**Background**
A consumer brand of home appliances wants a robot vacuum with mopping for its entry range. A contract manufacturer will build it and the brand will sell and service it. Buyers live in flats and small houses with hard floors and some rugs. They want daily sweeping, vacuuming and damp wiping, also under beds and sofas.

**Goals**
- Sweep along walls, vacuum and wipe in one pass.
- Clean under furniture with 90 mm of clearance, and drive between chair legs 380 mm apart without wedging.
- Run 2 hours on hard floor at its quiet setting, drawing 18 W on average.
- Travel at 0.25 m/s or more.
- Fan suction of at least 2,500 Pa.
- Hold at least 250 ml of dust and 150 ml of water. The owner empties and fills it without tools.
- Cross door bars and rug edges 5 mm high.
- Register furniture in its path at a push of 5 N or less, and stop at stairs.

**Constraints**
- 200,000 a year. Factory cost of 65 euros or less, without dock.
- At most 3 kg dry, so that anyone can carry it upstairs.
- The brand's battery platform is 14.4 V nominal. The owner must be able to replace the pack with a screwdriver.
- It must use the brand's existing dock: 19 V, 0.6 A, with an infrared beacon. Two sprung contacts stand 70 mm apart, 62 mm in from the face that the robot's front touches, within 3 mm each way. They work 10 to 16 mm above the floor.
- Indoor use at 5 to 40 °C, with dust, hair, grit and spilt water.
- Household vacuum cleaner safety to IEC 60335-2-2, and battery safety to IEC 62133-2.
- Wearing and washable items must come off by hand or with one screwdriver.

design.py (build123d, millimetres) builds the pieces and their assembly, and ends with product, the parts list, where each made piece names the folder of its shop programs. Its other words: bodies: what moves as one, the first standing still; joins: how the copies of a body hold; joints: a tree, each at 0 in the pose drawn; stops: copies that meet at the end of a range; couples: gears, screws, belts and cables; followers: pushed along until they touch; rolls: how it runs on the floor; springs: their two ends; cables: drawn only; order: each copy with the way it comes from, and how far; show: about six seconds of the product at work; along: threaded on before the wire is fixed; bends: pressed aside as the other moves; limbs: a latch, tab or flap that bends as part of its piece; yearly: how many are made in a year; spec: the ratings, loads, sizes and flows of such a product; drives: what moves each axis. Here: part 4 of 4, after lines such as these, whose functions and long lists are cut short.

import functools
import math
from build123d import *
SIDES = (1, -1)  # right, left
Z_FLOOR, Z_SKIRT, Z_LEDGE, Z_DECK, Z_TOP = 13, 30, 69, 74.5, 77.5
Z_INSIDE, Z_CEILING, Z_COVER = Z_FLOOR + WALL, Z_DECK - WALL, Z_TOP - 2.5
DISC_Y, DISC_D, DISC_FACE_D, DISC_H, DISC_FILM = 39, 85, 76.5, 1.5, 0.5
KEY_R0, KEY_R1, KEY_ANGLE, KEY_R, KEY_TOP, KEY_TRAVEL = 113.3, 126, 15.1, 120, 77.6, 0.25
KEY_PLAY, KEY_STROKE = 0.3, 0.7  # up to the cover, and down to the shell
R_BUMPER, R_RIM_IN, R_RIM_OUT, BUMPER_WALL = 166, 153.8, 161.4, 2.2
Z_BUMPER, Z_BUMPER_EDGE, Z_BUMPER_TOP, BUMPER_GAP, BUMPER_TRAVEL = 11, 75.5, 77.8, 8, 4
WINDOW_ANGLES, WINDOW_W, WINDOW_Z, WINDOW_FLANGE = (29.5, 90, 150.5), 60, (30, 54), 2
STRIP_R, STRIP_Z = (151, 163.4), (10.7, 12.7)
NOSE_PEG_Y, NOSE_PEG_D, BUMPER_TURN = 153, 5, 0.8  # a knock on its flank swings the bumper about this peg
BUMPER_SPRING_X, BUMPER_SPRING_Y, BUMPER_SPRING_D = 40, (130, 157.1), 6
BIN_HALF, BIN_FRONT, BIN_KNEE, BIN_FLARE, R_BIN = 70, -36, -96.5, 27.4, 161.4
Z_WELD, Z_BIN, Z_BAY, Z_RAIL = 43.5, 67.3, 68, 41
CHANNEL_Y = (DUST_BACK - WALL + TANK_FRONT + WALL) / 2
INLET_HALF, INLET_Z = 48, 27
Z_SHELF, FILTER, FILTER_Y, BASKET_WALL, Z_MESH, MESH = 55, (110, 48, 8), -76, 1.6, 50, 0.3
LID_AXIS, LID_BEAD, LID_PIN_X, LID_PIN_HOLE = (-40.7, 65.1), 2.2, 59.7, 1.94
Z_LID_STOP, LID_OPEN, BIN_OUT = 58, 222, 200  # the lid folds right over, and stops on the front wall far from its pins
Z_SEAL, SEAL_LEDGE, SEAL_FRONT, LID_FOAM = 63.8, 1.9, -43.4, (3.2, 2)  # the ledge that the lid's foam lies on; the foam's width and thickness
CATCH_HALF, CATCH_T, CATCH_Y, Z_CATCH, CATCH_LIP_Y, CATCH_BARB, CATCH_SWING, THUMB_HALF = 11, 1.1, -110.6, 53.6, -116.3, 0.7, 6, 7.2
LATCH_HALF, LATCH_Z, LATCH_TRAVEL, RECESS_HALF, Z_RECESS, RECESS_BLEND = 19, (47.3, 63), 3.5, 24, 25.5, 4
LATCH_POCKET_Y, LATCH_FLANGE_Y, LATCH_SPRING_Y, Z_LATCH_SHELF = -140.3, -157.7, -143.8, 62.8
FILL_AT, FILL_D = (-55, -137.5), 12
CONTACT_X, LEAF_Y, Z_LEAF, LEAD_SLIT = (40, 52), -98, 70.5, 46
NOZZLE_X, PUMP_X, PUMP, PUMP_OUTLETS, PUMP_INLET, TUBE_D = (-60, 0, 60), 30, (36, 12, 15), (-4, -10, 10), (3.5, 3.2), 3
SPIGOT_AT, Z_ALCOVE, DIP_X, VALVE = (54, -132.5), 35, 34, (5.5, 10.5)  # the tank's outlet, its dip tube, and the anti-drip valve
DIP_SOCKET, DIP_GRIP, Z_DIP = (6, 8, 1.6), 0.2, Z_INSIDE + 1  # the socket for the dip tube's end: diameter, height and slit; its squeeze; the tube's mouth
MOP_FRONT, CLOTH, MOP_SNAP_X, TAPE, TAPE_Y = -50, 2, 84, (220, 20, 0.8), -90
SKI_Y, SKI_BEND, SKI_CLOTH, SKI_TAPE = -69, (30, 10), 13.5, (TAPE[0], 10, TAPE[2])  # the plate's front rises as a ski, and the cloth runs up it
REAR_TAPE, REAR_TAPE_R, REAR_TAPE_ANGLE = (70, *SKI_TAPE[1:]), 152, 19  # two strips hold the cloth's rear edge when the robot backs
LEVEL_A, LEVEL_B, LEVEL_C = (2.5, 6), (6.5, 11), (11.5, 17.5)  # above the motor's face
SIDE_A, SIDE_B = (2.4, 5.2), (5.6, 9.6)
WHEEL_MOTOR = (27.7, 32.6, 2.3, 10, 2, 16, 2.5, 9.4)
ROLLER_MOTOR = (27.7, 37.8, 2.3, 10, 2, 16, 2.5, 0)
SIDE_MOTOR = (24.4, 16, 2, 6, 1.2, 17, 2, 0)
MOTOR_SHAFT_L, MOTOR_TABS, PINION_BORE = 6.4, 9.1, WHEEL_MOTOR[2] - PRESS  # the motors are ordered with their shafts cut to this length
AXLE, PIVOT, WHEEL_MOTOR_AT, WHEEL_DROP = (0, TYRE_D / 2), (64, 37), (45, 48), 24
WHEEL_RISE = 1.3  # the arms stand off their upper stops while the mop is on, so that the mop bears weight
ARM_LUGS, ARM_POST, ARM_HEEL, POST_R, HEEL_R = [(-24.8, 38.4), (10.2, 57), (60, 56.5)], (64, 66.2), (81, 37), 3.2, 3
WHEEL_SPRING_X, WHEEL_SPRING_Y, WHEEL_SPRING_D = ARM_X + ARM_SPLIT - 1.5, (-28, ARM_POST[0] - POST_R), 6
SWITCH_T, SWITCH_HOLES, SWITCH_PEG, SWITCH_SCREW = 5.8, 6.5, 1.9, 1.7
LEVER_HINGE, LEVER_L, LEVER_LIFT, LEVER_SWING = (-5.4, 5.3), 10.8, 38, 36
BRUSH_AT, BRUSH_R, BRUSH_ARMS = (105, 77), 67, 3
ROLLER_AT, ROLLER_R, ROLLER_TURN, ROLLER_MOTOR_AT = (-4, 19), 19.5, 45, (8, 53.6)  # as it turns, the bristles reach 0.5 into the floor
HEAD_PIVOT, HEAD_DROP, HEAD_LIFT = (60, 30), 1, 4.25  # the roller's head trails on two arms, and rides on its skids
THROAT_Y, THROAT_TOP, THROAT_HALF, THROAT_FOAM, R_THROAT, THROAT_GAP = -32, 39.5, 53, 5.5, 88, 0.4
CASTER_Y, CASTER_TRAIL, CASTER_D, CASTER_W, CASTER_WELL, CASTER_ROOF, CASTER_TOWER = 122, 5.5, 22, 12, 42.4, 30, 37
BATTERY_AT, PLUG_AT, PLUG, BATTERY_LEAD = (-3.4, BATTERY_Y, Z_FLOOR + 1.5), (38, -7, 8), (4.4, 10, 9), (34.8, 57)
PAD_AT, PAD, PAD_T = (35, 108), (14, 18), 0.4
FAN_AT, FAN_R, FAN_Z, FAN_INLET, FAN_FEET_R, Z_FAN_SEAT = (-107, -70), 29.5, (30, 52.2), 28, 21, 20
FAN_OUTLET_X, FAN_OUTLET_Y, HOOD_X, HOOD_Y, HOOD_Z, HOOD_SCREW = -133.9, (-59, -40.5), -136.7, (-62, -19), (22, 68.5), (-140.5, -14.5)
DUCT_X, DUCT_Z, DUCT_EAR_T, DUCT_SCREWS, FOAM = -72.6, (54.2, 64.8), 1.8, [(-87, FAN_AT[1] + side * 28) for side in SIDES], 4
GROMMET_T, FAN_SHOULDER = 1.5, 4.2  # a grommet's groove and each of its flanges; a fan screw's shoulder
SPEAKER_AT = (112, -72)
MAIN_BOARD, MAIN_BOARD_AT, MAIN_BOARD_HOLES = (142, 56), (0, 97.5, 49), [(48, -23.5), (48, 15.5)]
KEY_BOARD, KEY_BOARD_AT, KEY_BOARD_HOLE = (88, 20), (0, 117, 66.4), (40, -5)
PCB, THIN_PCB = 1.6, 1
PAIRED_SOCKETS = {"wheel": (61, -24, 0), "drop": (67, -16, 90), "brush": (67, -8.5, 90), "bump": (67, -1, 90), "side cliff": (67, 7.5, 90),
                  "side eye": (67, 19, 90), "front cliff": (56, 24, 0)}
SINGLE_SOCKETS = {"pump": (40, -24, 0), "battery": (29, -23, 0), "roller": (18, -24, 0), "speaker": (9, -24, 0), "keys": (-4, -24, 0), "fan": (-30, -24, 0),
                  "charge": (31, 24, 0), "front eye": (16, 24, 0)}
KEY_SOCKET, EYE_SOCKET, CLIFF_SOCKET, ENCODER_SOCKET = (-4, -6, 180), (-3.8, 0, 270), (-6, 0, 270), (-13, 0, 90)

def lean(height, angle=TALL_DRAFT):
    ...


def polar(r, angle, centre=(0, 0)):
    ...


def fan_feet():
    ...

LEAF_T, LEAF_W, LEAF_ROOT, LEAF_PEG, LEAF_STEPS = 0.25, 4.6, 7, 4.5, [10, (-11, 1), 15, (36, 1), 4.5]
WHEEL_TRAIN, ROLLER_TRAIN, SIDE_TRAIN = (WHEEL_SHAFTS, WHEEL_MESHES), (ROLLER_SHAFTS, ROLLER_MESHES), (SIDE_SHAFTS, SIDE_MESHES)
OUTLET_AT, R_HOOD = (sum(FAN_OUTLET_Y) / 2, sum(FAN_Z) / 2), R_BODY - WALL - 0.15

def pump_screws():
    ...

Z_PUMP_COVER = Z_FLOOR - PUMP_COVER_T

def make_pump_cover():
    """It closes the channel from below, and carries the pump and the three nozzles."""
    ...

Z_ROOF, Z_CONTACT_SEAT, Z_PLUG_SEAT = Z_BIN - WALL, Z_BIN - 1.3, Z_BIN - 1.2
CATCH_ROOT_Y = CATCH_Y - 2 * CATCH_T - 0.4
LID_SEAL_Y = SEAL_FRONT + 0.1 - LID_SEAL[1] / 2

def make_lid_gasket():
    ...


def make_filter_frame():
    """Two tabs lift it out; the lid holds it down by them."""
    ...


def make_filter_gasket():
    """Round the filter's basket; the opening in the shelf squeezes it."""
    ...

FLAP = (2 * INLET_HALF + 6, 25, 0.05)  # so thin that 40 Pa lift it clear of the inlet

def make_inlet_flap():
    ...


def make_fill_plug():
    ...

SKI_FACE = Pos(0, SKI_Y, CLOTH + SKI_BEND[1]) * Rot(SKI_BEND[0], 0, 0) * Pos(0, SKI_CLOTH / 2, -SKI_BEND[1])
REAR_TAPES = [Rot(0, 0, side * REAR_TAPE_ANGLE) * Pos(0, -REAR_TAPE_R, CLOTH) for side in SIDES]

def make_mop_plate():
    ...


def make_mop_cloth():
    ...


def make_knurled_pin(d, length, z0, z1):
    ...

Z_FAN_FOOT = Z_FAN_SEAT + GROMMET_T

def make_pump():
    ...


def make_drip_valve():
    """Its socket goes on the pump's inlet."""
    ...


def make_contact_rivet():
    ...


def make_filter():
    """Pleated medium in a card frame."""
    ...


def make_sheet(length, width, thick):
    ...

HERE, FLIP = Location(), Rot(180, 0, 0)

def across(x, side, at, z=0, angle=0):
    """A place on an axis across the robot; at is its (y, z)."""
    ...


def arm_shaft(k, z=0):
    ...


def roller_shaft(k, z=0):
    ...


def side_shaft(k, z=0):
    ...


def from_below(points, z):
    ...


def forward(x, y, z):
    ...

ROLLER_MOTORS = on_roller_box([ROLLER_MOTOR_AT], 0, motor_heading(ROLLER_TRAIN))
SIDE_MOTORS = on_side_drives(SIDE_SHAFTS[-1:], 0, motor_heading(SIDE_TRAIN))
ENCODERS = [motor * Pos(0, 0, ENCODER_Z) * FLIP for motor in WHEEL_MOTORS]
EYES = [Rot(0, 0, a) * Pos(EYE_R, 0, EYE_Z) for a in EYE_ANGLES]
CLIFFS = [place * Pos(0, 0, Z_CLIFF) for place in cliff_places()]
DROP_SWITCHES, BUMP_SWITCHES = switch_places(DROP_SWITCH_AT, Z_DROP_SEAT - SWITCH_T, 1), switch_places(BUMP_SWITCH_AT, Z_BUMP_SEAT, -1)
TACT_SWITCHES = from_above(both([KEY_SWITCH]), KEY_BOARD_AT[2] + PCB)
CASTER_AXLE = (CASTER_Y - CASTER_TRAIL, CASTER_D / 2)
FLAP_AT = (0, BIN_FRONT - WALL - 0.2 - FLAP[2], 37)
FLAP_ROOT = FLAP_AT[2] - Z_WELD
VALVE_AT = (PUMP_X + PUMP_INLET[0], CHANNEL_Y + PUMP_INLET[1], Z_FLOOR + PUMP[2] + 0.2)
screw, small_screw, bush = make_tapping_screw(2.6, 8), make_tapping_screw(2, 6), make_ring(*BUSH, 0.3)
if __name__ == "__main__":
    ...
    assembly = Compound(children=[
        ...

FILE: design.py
        Pos(0, LID_SEAL_Y, LID_AXIS[1] - LID_FOAM[1]) * make_lid_gasket(),  # Lid gasket-1
        *[across(LID_PIN_X, side, LID_AXIS) * make_knurled_pin(2, 10, 0.6, 5) for side in SIDES],  # Lid pin
        HERE * make_filter_frame(),  # Filter frame-1
        Pos(0, FILTER_Y, Z_SHELF - FOAM) * make_filter_gasket(),  # Filter gasket-1
        Pos(0, FILTER_Y, Z_MESH) * make_sheet(*FILTER[:2], MESH),  # Filter mesh-1
        Pos(0, FILTER_Y, Z_MESH + MESH) * make_filter(),  # Filter-1
        forward(*FLAP_AT) * make_inlet_flap(),  # Inlet flap-1
        Pos(*FILL_AT, Z_PLUG_SEAT) * make_fill_plug(),  # Fill plug-1
        *[Pos(x, CHANNEL_Y, Z_CONTACT_SEAT) * make_contact_rivet() for x in CONTACT_X],  # Contact rivet
        HERE * make_pump_cover(),  # Pump cover-1
        *[place * small_screw for place in from_below(pump_screws(), Z_PUMP_COVER)],  # Pump cover screw
        Pos(PUMP_X, CHANNEL_Y, Z_FLOOR) * make_pump(),  # Water pump-1
        Pos(VALVE_AT) * make_drip_valve(),  # Anti-drip valve-1
        HERE * make_mop_plate(),  # Mop plate-1
        Pos(0, TAPE_Y, CLOTH) * make_sheet(*TAPE),  # Hook tape-1
        SKI_FACE * make_sheet(*SKI_TAPE),  # Ski tape-1
        *[place * make_sheet(*REAR_TAPE) for place in REAR_TAPES],  # Rear tape
        HERE * make_mop_cloth(),  # Mop cloth-1
    ])


# ---------------------------------------------------------------- the product
UP, DOWN, FORE, AFT, RIGHT, LEFT = [0, 0, 1], [0, 0, -1], [0, 1, 0], [0, -1, 0], [1, 0, 0], [-1, 0, 0]
BLACK, DARK, GREY, WHITE = "#1c1c1e plastic", "#37383b plastic", "#6d6f73 plastic", "#e9e7e0 plastic"
MODULES = [(1, "right", 1), (2, "left", -1)]  # number of the copies, name, side


def made(finish, material, *names, **words):
    return {name: {"folder": name.lower().replace(" ", "_"), "material": material, "finish": finish, **words} for name in names}


def bought(what, *names, **words):
    return {name: {"bought": what, **words} for name in names}


def knurled(name, d, length):
    return bought(f"hinge pin {d} x {length}, knurled at one end", name, material="stainless steel 303", finish="steel", grams=round(0.0062 * d * d * length, 2))


def unit(what, fixed, moving, grams, finish="zinc steel", material="steel", **words):
    """A bought unit that moves: its fixed and its moving part."""
    return {**bought(what, fixed, grams=grams[0], finish=finish, material=material, **words), **bought(what, moving, grams=grams[1], finish="steel" if material == "steel" else GREY, material=material)}


def tapped(d, pitch, points, z0, z1):
    return [{"male": False, "d": d, "pitch": pitch, "from": [x, y, z0], "to": [x, y, z1]} for x, y in points]


def motor_threads(motor, pitch):
    return tapped(motor[6], pitch, [(0, side * motor[5] / 2) for side in SIDES], 0, -4)


def nth(name, n, each=1):
    """The copies of a piece in module n, which has so many of them."""
    return [f"{name}-{k}" for k in range((n - 1) * each + 1, n * each + 1)]


def every(name, count):
    return nth(name, 1, count)


def numbered(n, *names):
    return [f"{name}-{n}" for name in names]


def spot(place, x=0, y=0, z=0):
    return [round(v, 3) for v in (place * Pos(x, y, z)).position]


def hinge(name, on, at, axis, **words):
    return {"name": name, "type": "hinge", "on": on, "moves": name, "at": list(at), "axis": axis, **words}


def slide(name, on, at, axis, low, high, **words):
    return {"name": name, "type": "slide", "on": on, "moves": name, "at": list(at), "axis": axis, "range": [low, high], **words}


def gear_couples(joints, gears, train):
    """Each shaft of a train follows the one before it, from the output back to the motor."""
    return [{"follows": joints[k + 1], "drive": joints[k], "ratio": -wheel[1] / mate[1], "between": [gears[k + 1], gears[k]]} for k, (wheel, mate) in enumerate(train[1])]


def put(copies, way=None, travel=0, **words):
    return {"put": copies if isinstance(copies, list) else [copies], **({"from": way, "travel": travel} if way else {}), **words}


def group(name, *steps):
    return {"group": name, "steps": list(steps)}


LEVER_SWITCH = "miniature detector switch with sprung lever, 12.8 x 6.5 x 5.8, 1.3 pretravel and 5 overtravel, 30 V 0.1 A, 0.5 N"
# A bought unit has the material of its case
pieces = {
    **made(DARK, "ABS", "Top cover", "Upper shell", "Bumper", "Home key", "Power key", "Bin cap", "Bin lid"),
    **made("#4a4b4e plastic", "ABS", "Disc ring"),
    **made(BLACK, "ABS", "Chassis", "Bumper strip", "Battery door", "Right wheel housing", "Left wheel housing", "Right arm case", "Left arm case", "Right arm cover", "Left arm cover",
           "Roller housing", "Throat frame", "Inlet duct", "Exhaust hood", "Pump cover", "Mop plate", "Wheel hub", "Roller core", "Cliff housing", "Obstacle hood"),
    **made(GREY, "ABS", "Roller cap", "Filter frame"),
    **made(GREY, "PC-ABS", "Roller guard"),
    **made("clear", "ABS", "Bin tub", set=True),  # the clear grade, MABS
    **made("#2b2b2f plastic", "PC", "Bumper window"),  # a grade that is dark to the eye and clear to infrared
    **made("#303134 plastic", "PET", "Disc face"),
    **made("clear", "PET", "Cliff window"),
    **made("clear", "PET", "Inlet flap", flexible=True),
    **made(WHITE, "acetal (POM)", "First gear", "Axle gear", "Roller gear", "Side gear", "Roller idle end"),
    **made(BLACK, "acetal (POM)", "Caster fork", "Bin latch", "Side case", "Side cover"),
    **made(BLACK, "PA6", "Roller case", "Roller cover"),
    **made(WHITE, "PA6", "Second gear", "Idler gear", "Side pinion", "Brush gear", "Roller drive end", "Caster wheel"),
    **made("brass", "brass C360", "Motor pinion"),
    **made("blackened steel", "free-cutting steel 11SMnPb30", "Axle"),
    **made("zinc steel", "cold-heading steel C10C", "Caster stem"),
    **made("zinc steel", "mild steel S235", "Nose weight"),
    **made("nickel", "steel DC01", "Charge pad", set=True),
    **made("nickel", "phosphor bronze", "Leaf contact", flexible=True),
    **made("steel", "spring steel", "Wheel spring", "Bumper spring"),
    **made("steel", "stainless steel 304", "Latch spring"),
    **made("black rubber", "rubber", "Tyre", "Buffer strip", "Rubber blade", "Floor lip"),
    **made("black rubber", "TPU", "Side brush"),
    **made(GREY, "silicone", "Fill plug"),
    **made("black foam", "foam", "Throat gasket", "Port gasket", "Fan gasket", "Outlet gasket", "Filter gasket", "Lid gasket", "Battery pad"),
    **made("#8d9096 fabric", "fabric", "Mop cloth"),
    **made("green", "FR4", "Main board", "Key board", "Obstacle board", "Cliff board", "Encoder board"),
    **bought("TAPPING 2.6x8", "Strip screw", "Main board screw", "Cliff board screw", "Door screw", "Wheel housing screw", "Arm screw", "Side cover screw", "Side case screw",
             "Trunnion screw", "Roller cover screw", "Roller case screw", "Duct screw", "Hood screw"),
    **bought("TAPPING 2x6", "Cover screw", "Key board screw", "Brush screw", "Pump cover screw"), **bought("TAPPING 2x8", "Obstacle board screw"),
    **bought("TAPPING 1.7x10", "Bump switch screw", "Drop switch screw"), **bought("TAPPING 2x4", "Contact screw"), **bought("TAPPING 3x10", "Shell screw"),
    **bought("TAPPING 3x30 with plain shank", "Pivot screw"),  # the shank, 23.8 long, stops on the housing's inner wall, so that the arm isn't pinched
    # The screws that go into metal are locked by a dry patch; a liquid would crack the ABS round them.
    **bought("ISO7045 M2.5x5 with nylon patch", "Motor screw"), **bought("ISO7045 M2x4 with nylon patch", "Side motor screw"), **bought("ISO7045 M3x6 with nylon patch", "Hub screw"),
    **bought("ISO7045 M3x8 with nylon patch", "Weight screw"),
    **bought("shoulder screw 4 x 4.2, M3 x 5, head 8, with nylon patch", "Fan screw", material="steel", finish="zinc steel", grams=1.3,
             threads=[{"male": True, "d": 3, "pitch": 0.5, "from": [0, 0, -FAN_SHOULDER], "to": [0, 0, -FAN_SHOULDER - 5]}]),
    **bought("ISO7089 M3", "Hub washer", "Trunnion washer"),
    **bought("ISO2338 2x18", "Arm gear pin"), **bought("ISO2338 2x12", "Roller gear pin"), **bought("ISO2338 2x10", "Side gear pin"),
    **knurled("Caster pin", 3, 18), **knurled("Roller pin", 3, 12), **knurled("Lid pin", 2, 10),
    **bought("sintered bronze bush 6 x 10 x 4", "Inner bush", "Outer bush", material="sintered bronze", finish="bronze", grams=1.35),
    **bought("sintered bronze bush 3 x 6 x 4", "Roller bush", material="sintered bronze", finish="bronze", grams=0.56),
    **unit("small brushed DC motor 365, 14.4 V, 5600 rpm, 5 W, with rear shaft", "Wheel motor", "Wheel motor shaft", (56, 1.6), threads=motor_threads(WHEEL_MOTOR, 0.45)),
    **unit("small brushed DC motor 385, 14.4 V, 9500 rpm, 10 W, with suppression capacitor", "Roller motor", "Roller motor shaft", (74, 0.5), threads=motor_threads(ROLLER_MOTOR, 0.45)),
    **unit("small brushed DC motor 320, 14.4 V, 7000 rpm, 1.5 W, with knurled shaft and suppression capacitor", "Side motor", "Side motor shaft", (27, 0.4), threads=motor_threads(SIDE_MOTOR, 0.4)),
    **unit("brushless fan motor with impeller and volute, 14.4 V 22 W, 2800 Pa, with driver and speed signal", "Fan housing", "Fan impeller", (62, 9), BLACK, "PBT-GF30",
           threads=tapped(3, 0.5, fan_feet(), Z_FAN_FOOT, FAN_Z[0] - 1)),
    **bought(LEVER_SWITCH, "Bump switch", "Drop switch", material="PBT-GF30", finish=BLACK, grams=0.5),
    **bought(LEVER_SWITCH, "Bump switch lever", "Drop switch lever", material="stainless spring steel 301", finish="steel", grams=0.1),
    **unit("tactile switch 6 x 6 x 5, surface mount, 1.6 N", "Key switch", "Key switch button", (0.25, 0.03), BLACK, "PA6"),
    **bought("encoder magnet disc 12 x 2.5, 8 poles, bonded ferrite", "Encoder magnet", material="ferrite", finish="dark grey", grams=1),
    **bought("lithium-ion battery pack 4S 18650, 14.4 V 2.6 Ah, with protection board, thermistor and socket", "Battery", material="PVC", finish="#2a5caa plastic", grams=195),
    **bought("keyed plug with latch, 3 poles, 3 mm pitch, 8.5 A", "Battery plug", material="PA6", finish=WHITE, grams=0.5),
    **bought("voice loudspeaker with film cone, 28 mm, 8 ohm, 0.5 W", "Loudspeaker", material="steel", finish="zinc steel", grams=5.5),
    **bought("micro diaphragm water pump 3 V 0.3 W, one inlet and three outlets, with socket", "Water pump", material="ABS", finish=WHITE, grams=13),
    **bought("sprung check valve for 3 mm tube, opens at 3 kPa", "Anti-drip valve", material="PP", finish=WHITE, grams=0.3),  # a full tank gives 0.5 kPa
    **bought("silver contact rivet 6 x 1.5, shank 3 x 3", "Contact rivet", material="copper", finish="silver", grams=0.55, set=True),
    **bought("rubber grommet for a 6 mm hole, 6 x 4, 1.5 mm panel", "Fan grommet", material="rubber", finish="black rubber", grams=0.23, flexible=True),
    **bought("pleated HEPA filter 110 x 48 x 8", "Filter", material="card", finish="white", grams=7),
    **bought("nylon filter mesh 110 x 48", "Filter mesh", material="fabric", finish="white", grams=0.5),
    **bought("self-adhesive hook tape 20 mm", "Hook tape", material="fabric", finish="black", grams=1.6),
    **bought("self-adhesive hook tape 10 mm", "Ski tape", material="fabric", finish="black", grams=0.8),
    **bought("self-adhesive hook tape 10 mm, cut to 70", "Rear tape", material="fabric", finish="black", grams=0.25),
    **bought("tuft of nylon bristles, 0.15 mm filament", "Bristle tuft", material="PA6", finish=GREY, grams=0.2, flexible=True),
    **bought("nylon bristle strip, 0.2 mm filament", "Bristle row", material="PA6", finish=WHITE, grams=1.5, flexible=True),
}

bodies = {
    "frame": ["Chassis-1"],
    "bumper": ["Bumper-1", "Buffer strip-1", "Bumper strip-1", *every("Bumper window", 3), *every("Strip screw", 4)],
    "home key": ["Home key-1", "Key switch button-1"],  # a key only rests on its button, and has play above it
    "power key": ["Power key-1", "Key switch button-2"],
    "caster": numbered(1, "Caster fork", "Caster pin"),
    "caster wheel": ["Caster wheel-1"],
    "head": [*numbered(1, "Roller housing", "Roller case", "Roller cover", "Roller motor", "Roller cap", "Roller bush", "Roller guard", "Floor lip"),
             *every("Roller cover screw", 2), *every("Roller case screw", 2), *every("Roller gear pin", 2), *nth("Motor screw", 3, 2)],
    "roller": [*numbered(1, "Roller core", "Roller drive end", "Roller idle end", "Roller pin", "Roller gear"), *every("Bristle row", 2), *every("Rubber blade", 2)],
    "roller idler": ["Idler gear-1"],
    "roller first gear": ["First gear-3"],
    "roller rotor": ["Roller motor shaft-1", "Motor pinion-3"],
    "fan": ["Fan impeller-1"],
    "bin": [*numbered(1, "Bin tub", "Bin cap", "Latch spring", "Filter frame", "Filter gasket", "Filter mesh", "Filter", "Inlet flap", "Fill plug", "Pump cover", "Water pump",
                      "Anti-drip valve", "Mop plate", "Hook tape", "Ski tape", "Mop cloth"), *every("Rear tape", 2), *every("Contact rivet", 2), *every("Pump cover screw", 2)],
    "latch": ["Bin latch-1"],
    "lid": ["Bin lid-1", "Lid gasket-1", *every("Lid pin", 2)],
}

MOP_TAPES = ["Hook tape-1", "Ski tape-1", *every("Rear tape", 2)]
joins = [
    ["Disc ring-1", "Top cover-1", "glue"], ["Disc face-1", "Disc ring-1", "glue"], ["Buffer strip-1", "Bumper-1", "glue"],
    *([window, "Bumper-1", "glue"] for window in every("Bumper window", 3)),
    *([pane, f"Cliff housing-{n}", "glue"] for n in range(1, 5) for pane in nth("Cliff window", n, 2)),
    *([switch, "Key board-1", "solder"] for switch in every("Key switch", 2)),
    *([pad, "Chassis-1", "stake"] for pad in every("Charge pad", 2)),  # their tabs are folded over
    ["Loudspeaker-1", "Chassis-1", "glue"], ["Battery pad-1", "Battery-1", "glue"],
    ["Battery plug-1", "Battery-1", "press"],  # it is plugged in by hand, and latches
    ["Caster stem-1", "Chassis-1", "snap"], ["Caster pin-1", "Caster fork-1", "press"],
    *([pin, "Roller case-1", "press"] for pin in every("Roller gear pin", 2)), ["Motor pinion-3", "Roller motor shaft-1", "press"],
    *([row, "Roller core-1", "glue"] for row in every("Bristle row", 2) + every("Rubber blade", 2)),  # bedded in their slots with an elastic adhesive
    ["Roller drive end-1", "Roller core-1", "press"], ["Roller idle end-1", "Roller core-1", "press"], ["Roller pin-1", "Roller idle end-1", "press"], ["Roller bush-1", "Roller cap-1", "press"],
    ["Roller guard-1", "Roller housing-1", "snap"], ["Floor lip-1", "Roller guard-1", "glue"],
    ["Throat gasket-1", "Throat frame-1", "glue"], ["Port gasket-1", "Inlet duct-1", "glue"], ["Fan gasket-1", "Fan housing-1", "glue"], ["Outlet gasket-1", "Fan housing-1", "glue"],
    ["Bin cap-1", "Bin tub-1", "weld"],  # by ultrasound
    ["Inlet flap-1", "Bin cap-1", "glue"], ["Lid gasket-1", "Bin lid-1", "glue"], ["Filter mesh-1", "Filter frame-1", "glue"], ["Filter gasket-1", "Filter frame-1", "glue"],
    ["Fill plug-1", "Bin cap-1", "press"], ["Filter-1", "Filter frame-1", "press"],  # both go in and out by hand; a bead holds the plug and the lid the filter
    *([pin, "Bin lid-1", "press"] for pin in every("Lid pin", 2)), *([rivet, "Bin cap-1", "stake"] for rivet in every("Contact rivet", 2)),
    ["Water pump-1", "Pump cover-1", "glue"], ["Anti-drip valve-1", "Water pump-1", "press"],
    ["Mop plate-1", "Bin tub-1", "snap"], *([tape, "Mop plate-1", "glue"] for tape in MOP_TAPES),
    *(["Mop cloth-1", tape, "glue"] for tape in MOP_TAPES),  # hook and loop: the cloth peels off for washing
]

ROLLER_JOINTS = ["roller", "roller idler", "roller first gear", "roller rotor"]

joints = [
    {"name": "bumper", "type": "turn-slide", "on": "frame", "moves": "bumper", "at": [0, NOSE_PEG_Y, STRIP_Z[1]], "axis": AFT, "about": UP,
     "range": {"slide": [0, BUMPER_TRAVEL], "turn": [-BUMPER_TURN, BUMPER_TURN]}, "after": {"bumper.slide": BUMPER_TRAVEL / 2}},  # it swings as it gives way
    *(slide(name, "frame", spot(place), DOWN, -KEY_PLAY, KEY_TRAVEL) for name, place in zip(("home key", "power key"), TACT_SWITCHES)),
    hinge("caster", "frame", (0, CASTER_Y, CASTER_ROOF), UP),
    hinge("caster wheel", "caster", (0, *CASTER_AXLE), LEFT),
    hinge("head", "frame", (0, *HEAD_PIVOT), LEFT, range=[-HEAD_DROP, HEAD_LIFT], holds_by="load", lifted=True),  # the floor carries it by its skids
    *(hinge(name, "head", spot(roller_shaft(k, LEVEL_B[0])[0]), LEFT) for k, name in enumerate(ROLLER_JOINTS)),  # it sweeps rearward, up the lip and into the throat
    hinge("fan", "frame", (*FAN_AT, FAN_Z[0]), UP),
    slide("latch", "bin", (0, LATCH_SPRING_Y, Z_LATCH_SHELF), DOWN, 0, LATCH_TRAVEL),
    slide("bin", "frame", (0, BIN_KNEE, Z_RAIL), AFT, 0, BIN_OUT, comes_out=True, after={"latch": LATCH_TRAVEL}),
    hinge("lid", "bin", (0, *LID_AXIS), LEFT, range=[0, LID_OPEN], after={"latch": LATCH_TRAVEL, "bin": BIN_OUT, "catch": CATCH_SWING}),
]
couples = gear_couples(ROLLER_JOINTS, ["Roller gear-1", "Idler gear-1", "First gear-3", "Motor pinion-3"], ROLLER_TRAIN)
drives = [{"joint": "roller", "by": ["Roller motor-1", "Roller motor shaft-1"], "rated": 0.07, "peak": 0.25, "speed": 700 * 6},
          {"joint": "fan", "by": ["Fan housing-1", "Fan impeller-1"], "rated": 0.005, "peak": 0.01, "speed": 25000 * 6}]
stops = [{"joint": "bumper.slide", "at": at, "between": ["Bumper strip-1", "Chassis-1"]} for at in (0, BUMPER_TRAVEL)]
stops += [{"joint": "head", "at": at, "between": [piece, "Chassis-1"]} for at, piece in ((-HEAD_DROP, "Roller housing-1"), (HEAD_LIFT, "Roller guard-1"))]
stops += [{"joint": "lid", "at": LID_OPEN, "between": ["Bin lid-1", "Bin cap-1"]}]
springs = [{"copy": "Latch spring-1", "from": ["bin", [0, LATCH_SPRING_Y, Z_WELD]], "to": ["latch", [0, LATCH_SPRING_Y, Z_LATCH_SHELF]]}]
followers, modules = [], []
bends = [["Port gasket-1", "Bin cap-1"], ["Port gasket-1", "Lid pin-2"], *([f"Leaf contact-{n}", f"Contact rivet-{n}"] for n in (1, 2))]

for n, hand, side in MODULES:
    case, cover, housing = (f"{hand.title()} {name}-1" for name in ("arm case", "arm cover", "wheel housing"))
    arm, outward, inward = f"{hand} arm", [side, 0, 0], [-side, 0, 0]
    wheel_joints = [f"{hand} {name}" for name in ("wheel", "second gear", "first gear", "wheel rotor")]
    brush_joints = [f"{hand} {name}" for name in ("brush", "side gear", "side rotor")]
    wheel_motor, side_motor = numbered(n, "Wheel motor", "Wheel motor shaft"), numbered(n, "Side motor", "Side motor shaft")
    bodies |= {
        arm: [case, cover, *numbered(n, "Wheel motor", "Encoder board", "Inner bush", "Outer bush"), *nth("Arm screw", n, 3), *nth("Arm gear pin", n, 2), *nth("Motor screw", n, 2)],
        wheel_joints[0]: numbered(n, "Axle", "Axle gear", "Wheel hub", "Tyre", "Hub washer", "Hub screw"),
        wheel_joints[1]: nth("Second gear", n),
        wheel_joints[2]: nth("First gear", n),
        wheel_joints[3]: numbered(n, "Wheel motor shaft", "Motor pinion", "Encoder magnet"),
        brush_joints[0]: [*numbered(n, "Brush gear", "Side brush", "Brush screw"), *nth("Bristle tuft", n, BRUSH_ARMS)],
        brush_joints[1]: nth("Side gear", n),
        brush_joints[2]: numbered(n, "Side motor shaft", "Side pinion"),
        f"{hand} bump lever": nth("Bump switch lever", n),
        f"{hand} drop lever": nth("Drop switch lever", n),
    }
    joins += [
        *([piece, case, "press"] for piece in nth("Arm gear pin", n, 2) + nth("Inner bush", n)), [f"Outer bush-{n}", cover, "press"],  # gear pins and bushes are also shut in at both ends
        *([*numbered(n, a, b), "press"] for a, b in (("Motor pinion", "Wheel motor shaft"), ("Axle gear", "Axle"), ("Tyre", "Wheel hub"),
                                                    ("Side pinion", "Side motor shaft"), ("Side gear pin", "Side case"))),
        [*numbered(n, "Encoder board", "Wheel motor"), "solder"], [*numbered(n, "Encoder magnet", "Wheel motor shaft"), "glue"],
        *([f"Side brush-{n}", tuft, "overmould"] for tuft in nth("Bristle tuft", n, BRUSH_ARMS)),
    ]
    joints += [
        hinge(arm, "frame", (side * WHEEL_SPRING_X, *PIVOT), RIGHT, range=[-WHEEL_RISE, WHEEL_DROP], lifted=True),
        *(hinge(name, arm, spot(arm_shaft(k, LEVEL_B[0])[n - 1]), LEFT) for k, name in enumerate(wheel_joints)),
        *(hinge(name, "frame", spot(side_shaft(k, SIDE_B[0])[n - 1]), [0, 0, side]) for k, name in enumerate(brush_joints)),
        hinge(f"{hand} bump lever", "frame", spot(BUMP_SWITCHES[n - 1], *LEVER_HINGE, SWITCH_T / 2), [0, 0, side], range=[0, LEVER_SWING]),
        hinge(f"{hand} drop lever", "frame", spot(DROP_SWITCHES[n - 1], *LEVER_HINGE, SWITCH_T / 2), [0, 0, -side], range=[0, LEVER_SWING]),
    ]
    couples += gear_couples(wheel_joints, numbered(n, "Axle gear", "Second gear", "First gear", "Motor pinion"), WHEEL_TRAIN)
    couples += gear_couples(brush_joints, numbered(n, "Brush gear", "Side gear", "Side pinion"), SIDE_TRAIN)
    followers += [{"joint": f"{hand} bump lever", "between": [f"Bump switch lever-{n}", "Bumper strip-1"], "toward": -1},
                  {"joint": f"{hand} drop lever", "between": [f"Drop switch lever-{n}", case], "toward": -1}]
    drives += [{"joint": wheel_joints[0], "by": wheel_motor, "rated": 0.25, "peak": 0.75, "speed": 80 * 6},
               {"joint": brush_joints[0], "by": side_motor, "rated": 0.03, "peak": 0.1, "speed": 150 * 6}]
    stops += [{"joint": arm, "at": at, "between": [case, housing]} for at in (-WHEEL_RISE, WHEEL_DROP)]
    springs += [{"copy": f"Wheel spring-{n}", **{end: [body, [side * WHEEL_SPRING_X, y, ARM_POST[1]]] for end, body, y in zip(("from", "to"), ("frame", arm), WHEEL_SPRING_Y)}},
                {"copy": f"Bumper spring-{n}", **{end: [body, [side * BUMPER_SPRING_X, y, Z_INSIDE + BUMPER_SPRING_D / 2]] for end, body, y in zip(("from", "to"), ("frame", "bumper"), BUMPER_SPRING_Y)}}]
    modules += [
        group(f"{hand} axle", put(f"Axle-{n}"), put(f"Axle gear-{n}", inward, 20)),
        group(f"{hand} cover", put(cover), put(f"Outer bush-{n}", inward, 15)),
        group(f"{hand} wheel", put(f"Wheel hub-{n}"), put(f"Tyre-{n}", inward, 16)),
        group(arm, put(case), put(nth("Inner bush", n) + nth("Arm gear pin", n, 2), outward, 22), put(wheel_motor, inward, 10), put(nth("Motor screw", n, 2), outward, 18),
              put(f"Motor pinion-{n}", outward, 15), put(f"First gear-{n}", outward, 20), put(f"Second gear-{n}", outward, 20), put(f"@{hand} axle", outward, 20),
              put(f"@{hand} cover", outward, 22), put(nth("Arm screw", n, 3), outward, 12), put(f"Encoder board-{n}", inward, 10), put(f"Encoder magnet-{n}", inward, 6),
              put(f"@{hand} wheel", outward, 15), put(f"Hub washer-{n}", outward, 6), put(f"Hub screw-{n}", outward, 10)),
        group(f"{hand} wheel module", put(housing), put(numbered(n, "Drop switch", "Drop switch lever"), DOWN, 55), put(f"Drop switch screw-{n}", DOWN, 60),
              put(f"@{arm}", DOWN, 60), put(f"Pivot screw-{n}", outward, 32), put(f"Wheel spring-{n}", UP, 12)),
        group(f"{hand} side drive", put(f"Side case-{n}"), put(f"Side gear pin-{n}", DOWN, 14), put(side_motor, UP, 10), put(nth("Side motor screw", n, 2), DOWN, 12),
              put(f"Side pinion-{n}", DOWN, 10), put(f"Side gear-{n}", DOWN, 12), put(f"Brush gear-{n}", DOWN, 14), put(f"Side cover-{n}", DOWN, 15), put(nth("Side cover screw", n, 2), DOWN, 10)),
        group(f"{hand} brush", put(nth("Bristle tuft", n, BRUSH_ARMS)), put(f"Side brush-{n}", in_place="poured")),  # it is moulded over the tufts
    ]

order = [
    *modules,
    group("roller drive", put("Roller case-1"), put(every("Roller gear pin", 2), RIGHT, 16), put(numbered(1, "Roller motor", "Roller motor shaft"), LEFT, 10), put(nth("Motor screw", 3, 2), RIGHT, 14),
          put("Motor pinion-3", RIGHT, 10), put("First gear-3", RIGHT, 14), put("Idler gear-1", RIGHT, 14), put("Roller gear-1", RIGHT, 18), put("Roller cover-1", RIGHT, 8),
          put(every("Roller cover screw", 2), RIGHT, 10)),
    group("roller module", put("Roller housing-1"), put("@roller drive", RIGHT, 60), put(every("Roller case screw", 2), RIGHT, 14)),
    group("caster", put("Caster fork-1"), put("Caster stem-1", DOWN, 30), put("Caster wheel-1", DOWN, 20), put("Caster pin-1", RIGHT, 20)),
    group("throat", put("Throat frame-1"), put("Throat gasket-1", AFT, 5)),
    *(group(f"cliff {n}", put(f"Cliff housing-{n}"), put(nth("Cliff window", n, 2), DOWN, 3)) for n in range(1, 5)),
    group("fan", put(numbered(1, "Fan housing", "Fan impeller")), put("Fan gasket-1", UP, 5), put("Outlet gasket-1", LEFT, 5)),
    group("inlet duct", put("Inlet duct-1"), put("Port gasket-1", RIGHT, 5)),
    group("key board", put("Key board-1"), *(put(numbered(n, "Key switch", "Key switch button"), UP, 5) for n in (1, 2))),
    group("shell", put("Upper shell-1"), put("@key board", DOWN, 60), put(every("Key board screw", 2), DOWN, 20), put(every("Leaf contact", 2), DOWN, 30), put(every("Contact screw", 2), DOWN, 30),
          put(["Home key-1", "Power key-1"], UP, 5), put("Top cover-1", UP, 10), put(every("Cover screw", 8), DOWN, 20), put("Disc ring-1", UP, 5), put("Disc face-1", UP, 5)),
    group("bumper", put("Bumper-1"), *(put(f"Bumper window-{k}", [*polar(-1, a), 0], 15) for k, a in enumerate(WINDOW_ANGLES, 1)), put("Buffer strip-1", FORE, 40)),
    group("battery", put("Battery-1"), put("Battery pad-1", UP, 5), put("Battery plug-1", UP, 10)),
    group("roller cap", put("Roller cap-1"), put("Roller bush-1", RIGHT, 6)),
    group("roller", put("Roller core-1"), *(put(name, [0, *polar(1, ROLLER_TURN + 90 * k)], 6) for k, name in enumerate(("Rubber blade-2", "Bristle row-1", "Rubber blade-1", "Bristle row-2"))),
          put("Roller drive end-1", RIGHT, 10), put("Roller idle end-1", LEFT, 10), put("Roller pin-1", LEFT, 10), put("@roller cap", LEFT, 8)),
    group("guard", put("Roller guard-1"), put("Floor lip-1", UP, 15)),
    group("bin cap", put("Bin cap-1"), put(every("Contact rivet", 2), UP, 6), put("Bin latch-1", DOWN, 30), put("Inlet flap-1", DOWN, 10)),
    group("filter", put("Filter frame-1"), put("Filter gasket-1", DOWN, 10), put("Filter mesh-1", UP, 20), put("Filter-1", UP, 20)),
    group("mop", put("Mop plate-1"), put(MOP_TAPES, DOWN, 5), put("Mop cloth-1", DOWN, 5)),
    group("lid", put("Bin lid-1"), put("Lid gasket-1", DOWN, 15)),
    group("pump", put("Pump cover-1"), put("Water pump-1", UP, 8), put("Anti-drip valve-1", UP, 6)),
    # the dip tube and the rivets' leads go in before the weld; the pump is plugged in and joined to the tank's outlet below its hatch
    group("bin", put("Bin tub-1"), put("Latch spring-1", UP, 10), put("@bin cap", UP, 30), put("@pump", DOWN, 35), put(every("Pump cover screw", 2), DOWN, 10),
          put("@filter", UP, 22), put("@lid", UP, 18), put("Lid pin-1", RIGHT, 14), put("Lid pin-2", LEFT, 14), put("Fill plug-1", UP, 8)),
    put("Chassis-1"),
    put(every("Charge pad", 2), DOWN, 8), put("@caster", DOWN, 36), put("Nose weight-1", UP, 45), put(every("Weight screw", 2), DOWN, 12),
    *(put(numbered(n, "Bump switch", "Bump switch lever"), UP, 20) for n in (1, 2)), put(every("Bump switch screw", 2), UP, 20),
    put([*(f"@cliff {n}" for n in range(1, 5)), "Loudspeaker-1"], UP, 25), put(every("Cliff board", 4), UP, 20), put(every("Cliff board screw", 4), UP, 20),
    put(["@right side drive", "@left side drive"], UP, 50), put(every("Side case screw", 4), UP, 30),
    put("@roller module", UP, 60), put(every("Trunnion washer", 2), UP, 10), put(every("Trunnion screw", 2), UP, 20), put("@throat", UP, 40),
    put(["@right wheel module", "@left wheel module"], UP, 75), put(every("Wheel housing screw", 6), DOWN, 15),
    put(every("Fan grommet", 3), UP, 10), put("@fan", UP, 45), put(every("Fan screw", 3), DOWN, 18), put("@inlet duct", UP, 20), put(every("Duct screw", 2), UP, 20),
    put("Exhaust hood-1", UP, 50), put("Hood screw-1", UP, 50),
    put([*every("Obstacle board", 3), "Main board-1"], UP, 25), put(every("Obstacle hood", 3), UP, 15), put(every("Obstacle board screw", 6) + every("Main board screw", 4), UP, 25),
    put("@bin", AFT, 130),  # it slides in at any time, and the shell pushes its latch aside
    put("@shell", UP, 70), put(every("Shell screw", 6), DOWN, 55),
    put(every("Bumper spring", 2), FORE, 30), put("@bumper", FORE, 170), put("Bumper strip-1", DOWN, 15), put(every("Strip screw", 4), DOWN, 12),
    put("@battery", DOWN, 45), put("Battery door-1", DOWN, 15), put(every("Door screw", 2), DOWN, 12),
    put("@roller", path=[[-7, 0, 0], [0, 0, -40]]), put("@guard", DOWN, 15),
    put(["@right brush", "@left brush"], DOWN, 10), put(every("Brush screw", 2), DOWN, 10),
    put("@mop", DOWN, 12),
]

WIRES = RED, BLACK_WIRE, *_ = "#b5261c plastic", "black plastic", WHITE, "#d8b21e plastic", "#2a5caa plastic"
SIGNAL = 0.8


def lead(d, corners, finish=BLACK_WIRE, body="frame"):
    """A lead that runs straight from corner to corner, and rounds each at over three diameters."""
    corners = [Vector(corner) for corner in corners]
    ways = [(b - a).normalized() for a, b in zip(corners, corners[1:])]
    points = [(corners[0], ways[0])]
    for corner, come, go in zip(corners[1:], ways, ways[1:]):
        reach = max(lean(3.15 * d, come.get_angle(go) / 2), 1)
        points += [(corner - come * reach, come), (corner + go * reach, go)]
    return {"d": d, "finish": finish, "through": [[body, [round(v, 2) for v in at], [round(v, 3) for v in way]] for at, way in [*points, (corners[-1], ways[-1])]]}


def starting_on(body, cable):
    """A lead whose first run is fast to a body that moves."""
    return {**cable, "through": [[body if k < 2 else on, *point] for k, (on, *point) in enumerate(cable["through"])]}


def socket(name, high, side=1, pin=0):
    """Down from that height into a socket of the main board; pin is measured along its row."""
    x, y, turn = {**PAIRED_SOCKETS, **SINGLE_SOCKETS}[name]
    x, y = polar(pin, turn, (side * x, MAIN_BOARD_AT[1] + y))
    return [(x, y, high), (x, y, MAIN_BOARD_AT[2] + PCB + 1)]


def row(count):
    """Places in a row, in pitches from its middle; pin 1 comes first."""
    return [(count - 1) / 2 - k for k in range(count)]


def harness(d, starts, corners, name, high, side=1, pitch=2):
    """Wires side by side, each from its own terminal to its pin of one socket."""
    return [lead(d, [*start, *((x + k * d, y + k * d, z + k * d) for x, y, z in corners), *socket(name, high + k * d, side, k * pitch)], finish)
            for start, k, finish in zip(starts, row(len(starts)), WIRES)]


def plug(place, at, count, z, high):
    """The wires that rise from a sensor board's socket, 1 mm apart."""
    return [rise(spot(place, *polar(k, at[2], at[:2]), z + 1), high + k * SIGNAL) for k in row(count)]


def rise(at, high):
    return [at, (*at[:2], high)]


def motor_tabs(place, motor):
    return [spot(place, 0, k * MOTOR_TABS, -motor[1] - 2) for k in SIDES]


# Supply rails
#   PACK  14.4 V (12 to 16.8), from the battery through its protection board and the 7 A fuse F1 on the main board; a third wire takes its thermistor to the charger
#   VBAT  6.1 A peak, from PACK through the main switch, a transistor that the power key turns on and the controller holds; off, the board draws under 0.1 mA
#   VCHG  19 V, 0.6 A, from the dock through the two charge pads; a charger chip, which needs no controller, revives a flat pack and charges it at 0.5 A to 16.8 V
#   +3V3  3.3 V, 0.8 A, from the step-down converter, which VBAT or the dock feeds: controller, radio, gyroscope, amplifier, sensors and pump
# Loads and inputs, each with its driver and lead
#   wheel motors, 2 x 0.85 A peak   an H-bridge each, which limits the current; 6-core leads to the encoder boards, which carry the Hall latches
#   roller motor, 0.7 A, 2 A peak   low-side switch with a shunt, switched off at 2 A; twin lead
#   side motors, 2 x 0.4 A peak     a low-side switch, a shunt and a resetting fuse each; twin leads
#   fan, 1.6 A                      its own driver, with speed input and speed signal; 4-core lead
#   water pump, 0.1 A               low-side switch; twin lead to the leaf contacts, then from the bin's rivets to a plug on the pump
#   loudspeaker                     class D amplifier; twin lead
#   bump and drop switches, 2 + 2   controller inputs; twin leads
#   cliff and obstacle boards, 4 + 3, and key board    controller inputs; 3 wires, 5 wires and a flat cable of 5
# The rated 18 W and 2 h hold on hard floor with the fan at its quiet speed; with every drive at its rating the pack lasts 50 minutes.
# Each kind of load has a plug that fits no other kind's socket.
# There is no brake and no stop button: the power key, a dropped wheel or a cliff makes the controller switch all drives off.
Z_LEADS = 62
(loop_x, loop_y), (key_x, key_y, key_z) = BATTERY_LEAD, spot(Pos(KEY_BOARD_AT), *KEY_SOCKET[:2], PCB + 1.3)
cables = [
    # the battery's lead lies in a loop beside it, so that the pack comes out of its door before it is unplugged
    *harness(1.4, [[spot(Pos(BATTERY_AT) * Pos(PLUG_AT), 0, 3 * k, PLUG[2] - 1),
                    *((loop_x + 1.5 * k, loop_y - back, z) for back, z in ((19.5, 48), (9.5, 48), (9.5, 22), (0, 22), (0, Z_LEADS + 2 + 1.4 * k)))] for k in row(3)], [], "battery", Z_LEADS + 2, pitch=3.96),
    lead(1.3, [*rise((PAD_AT[0], PAD_AT[1] + 7, Z_INSIDE + PAD_T), 38), *rise((33, 132, 38), Z_LEADS), *socket("charge", Z_LEADS, pin=1.25)], RED),
    lead(1.3, [*rise((-PAD_AT[0], PAD_AT[1] - 7, Z_INSIDE + PAD_T), 36), (30, 101, 36), *rise((30, 132, 36), Z_LEADS), *socket("charge", Z_LEADS, pin=-1.25)]),
    *(starting_on("head", wire) for wire in harness(1.4, [[tab, (26, *tab[1:])] for tab in motor_tabs(ROLLER_MOTORS[0], ROLLER_MOTOR)], [(22, -12, 56), (14, -8, Z_LEADS), (18, 15, Z_LEADS)],
                                                    "roller", Z_LEADS, pitch=2.5)),
    lead(2.4, [(*polar(13, 60, FAN_AT), 25.5), (-79, -54, 25.5), *rise((-79, -39, 25.5), 52), (-30, 14, Z_LEADS), *socket("fan", Z_LEADS)]),
    *harness(1, [rise((SPEAKER_AT[0] + 3 * k, SPEAKER_AT[1] + 9, Z_INSIDE + 4.1), 45) for k in SIDES], [(82, -38, 66), (74, -30.5, 66), (9, -30.5, 66), (9, 15, Z_LEADS)],
             "speaker", Z_LEADS, pitch=1),
    *harness(1, [[(x, LEAF_Y + LEAF_ROOT - 0.8, Z_LEAF - 0.75), (x, -84, 69.4)] for x in CONTACT_X[::-1]], [(LEAD_SLIT, -50, 69.3), (LEAD_SLIT, -29.7, 69.3), (23, -29.7, 69.3), (23, 22, 69), (40, 45, 65)],
             "pump", 65, pitch=3),
    *harness(SIGNAL, plug(EYES[1], EYE_SOCKET, 5, PCB, Z_LEADS), [], "front eye", Z_LEADS),
    *(lead(SIGNAL, [(key_x + k, key_y, key_z), (key_x + k, 40, key_z), (key_x + k, 40, 60), *socket("keys", 60, pin=k)], WHITE) for k in row(5)),
    # the pump's leads lie in a loop, so that it comes out of its hatch before it is unplugged
    *(lead(1, [*rise((x, CHANNEL_Y, Z_CONTACT_SEAT - 2.3), 58.5 + k), (64 + k, CHANNEL_Y - 4, 58.5 + k), (64 + k, CHANNEL_Y - 4, 35 - k),
               *rise((PUMP_X + 15 + k, CHANNEL_Y - 4, Z_FLOOR + PUMP[2]), 35 - k)[::-1]], finish, "bin") for x, k, finish in zip(CONTACT_X, (-1, 1), (BLACK_WIRE, RED))),
    # silicone tubes 3 x 2, stretched over their spigots: from the pump to the three nozzles, from the tank's outlet to the valve, and from the socket on the tank's floor to its outlet
    *(lead(TUBE_D, [*rise((PUMP_X + barb, CHANNEL_Y, Z_FLOOR + PUMP[2] + 2), high), *rise((x, CHANNEL_Y, Z_FLOOR + 4), high)[::-1]], "clear", "bin")
      for barb, x, high in zip(PUMP_OUTLETS, NOZZLE_X, (46, 41, 41))),
    lead(TUBE_D, [*rise((*VALVE_AT[:2], VALVE_AT[2] + VALVE[1] + 2), 53), *rise((SPIGOT_AT[0], VALVE_AT[1], 53), 17), *rise((*SPIGOT_AT, 17), Z_ALCOVE - 3)], "clear", "bin"),
    lead(TUBE_D, [*rise((*SPIGOT_AT, Z_ALCOVE + 5), 53), *rise((DIP_X, SPIGOT_AT[1], Z_DIP), 53)[::-1]], "clear", "bin"),
]
for n, hand, side in MODULES:
    on_side = lambda *corners: [(side * x, y, z) for x, y, z in corners]
    top, foot = socket("wheel", 68, side)
    cables += [
        {"d": 2.6, "finish": BLACK_WIRE, "through": [[f"{hand} arm", spot(ENCODERS[n - 1], *ENCODER_SOCKET[:2], PCB + 1), [-side, 0, 0]],
                                                    ["frame", [side * 52, 65, 68], [side * 0.7, 0.7, 0]], ["frame", list(foot), DOWN]]},
        *harness(1, [[spot(DROP_SWITCHES[n - 1], x, y, SWITCH_T / 2) for y in (-4, turn)] for x, turn in ((-5.08, -8.5), (0, -10))], on_side((80, 40, 65.2), (80, 72, 65.2)), "drop", 65.2, side, 1.25),
        *harness(1.1, [[tab] for tab in sorted(motor_tabs(SIDE_MOTORS[n - 1], SIDE_MOTOR), key=lambda tab: -tab[1])], on_side((79, 89, 45.3), (79, 89, 60)), "brush", 60, side),
        *harness(1, [rise(spot(BUMP_SWITCHES[n - 1], x, -4, SWITCH_T / 2), high) for x, high in ((-5.08, 47), (0, 43))], on_side((84, 96, Z_LEADS)), "bump", Z_LEADS, side, 1.5),
        *harness(SIGNAL, plug(CLIFFS[2 * n - 2], CLIFF_SOCKET, 3, THIN_PCB, 56), on_side((139, 56, 56), (119, 90, 55), (98, 103, 55), (84, 104, 65)), "side cliff", 65, side),
        *harness(SIGNAL, plug(CLIFFS[2 * n - 1], CLIFF_SOCKET, 3, THIN_PCB, Z_LEADS), [], "front cliff", Z_LEADS, side),
        *harness(SIGNAL, plug(EYES[1 - side], EYE_SOCKET, 5, PCB, Z_LEADS), on_side((131, 73, Z_LEADS), (114, 94, Z_LEADS), (84, 126, Z_LEADS)), "side eye", Z_LEADS, side),
    ]

product = {
    "name": "Robot vacuum with mop",
    "yearly": 200000,
    "pieces": pieces, "bodies": bodies, "joins": joins, "joints": joints, "stops": stops, "couples": couples, "followers": followers,
    "springs": springs, "bends": bends, "drives": drives, "cables": cables, "order": order,
    "limbs": [{"name": "flap", "of": "Inlet flap-1", "box": [[-60, FLAP_ROOT, -1], [60, FLAP[1], 1]], "at": [0, FLAP_AT[1], Z_WELD], "axis": LEFT, "range": [0, 60]},
              {"name": "catch", "of": "Bin lid-1", "box": [[-15, CATCH_LIP_Y - 2, Z_CATCH], [15, CATCH_ROOT_Y + 0.4, Z_BAY]], "at": [0, CATCH_ROOT_Y - CATCH_T / 2, Z_CATCH],
               "axis": LEFT, "range": [0, CATCH_SWING]}],
    "rolls": {"along": FORE, "wheels": [["right wheel", "Tyre-1"], ["left wheel", "Tyre-2"], ["caster wheel", "Caster wheel-1"]]},
    "show": [
        {"move": {"home key": KEY_TRAVEL}, "seconds": 0.3},
        {"move": {"home key": 0, "flap": 50, "roll": 400, "right brush": 1440, "left brush": 1440, "roller": 3600, "fan": 7200}, "seconds": 2.4, "steady": True},
        {"move": {"bumper.slide": BUMPER_TRAVEL}, "seconds": 0.3},
        {"move": {"bumper.slide": 0, "caster": 180, "roll": 200, "right brush": 2160, "left brush": 2160, "roller": 5400, "fan": 10800}, "seconds": 1.3, "steady": True},
        {"move": {"flap": 0, "latch": LATCH_TRAVEL}, "seconds": 0.3},
        {"move": {"bin": BIN_OUT}, "seconds": 0.9},
        {"move": {"catch": CATCH_SWING}, "seconds": 0.2},
        {"move": {"lid": LID_OPEN}, "seconds": 0.8},
    ],
    "spec": {"size": [2 * R_BUMPER, None, Z_TOP + DISC_H], "grams": 2500, "volts": 14.4, "watts": 18, "run_hours": 2,  # the mass is an estimate
             "flows": [{"of": "air", "in": [0, THROAT_Y + 2, INLET_Z + 6], "out": [HOOD_X - 10, *OUTLET_AT], "open": {"flap": 50}},
                       # the water goes on from the dip tube through the valve, the pump and three tubes to the nozzles
                       {"of": "water", "in": [*FILL_AT, Z_ROOF - 7], "out": [DIP_X, SPIGOT_AT[1], Z_INSIDE + 2]}]},
}
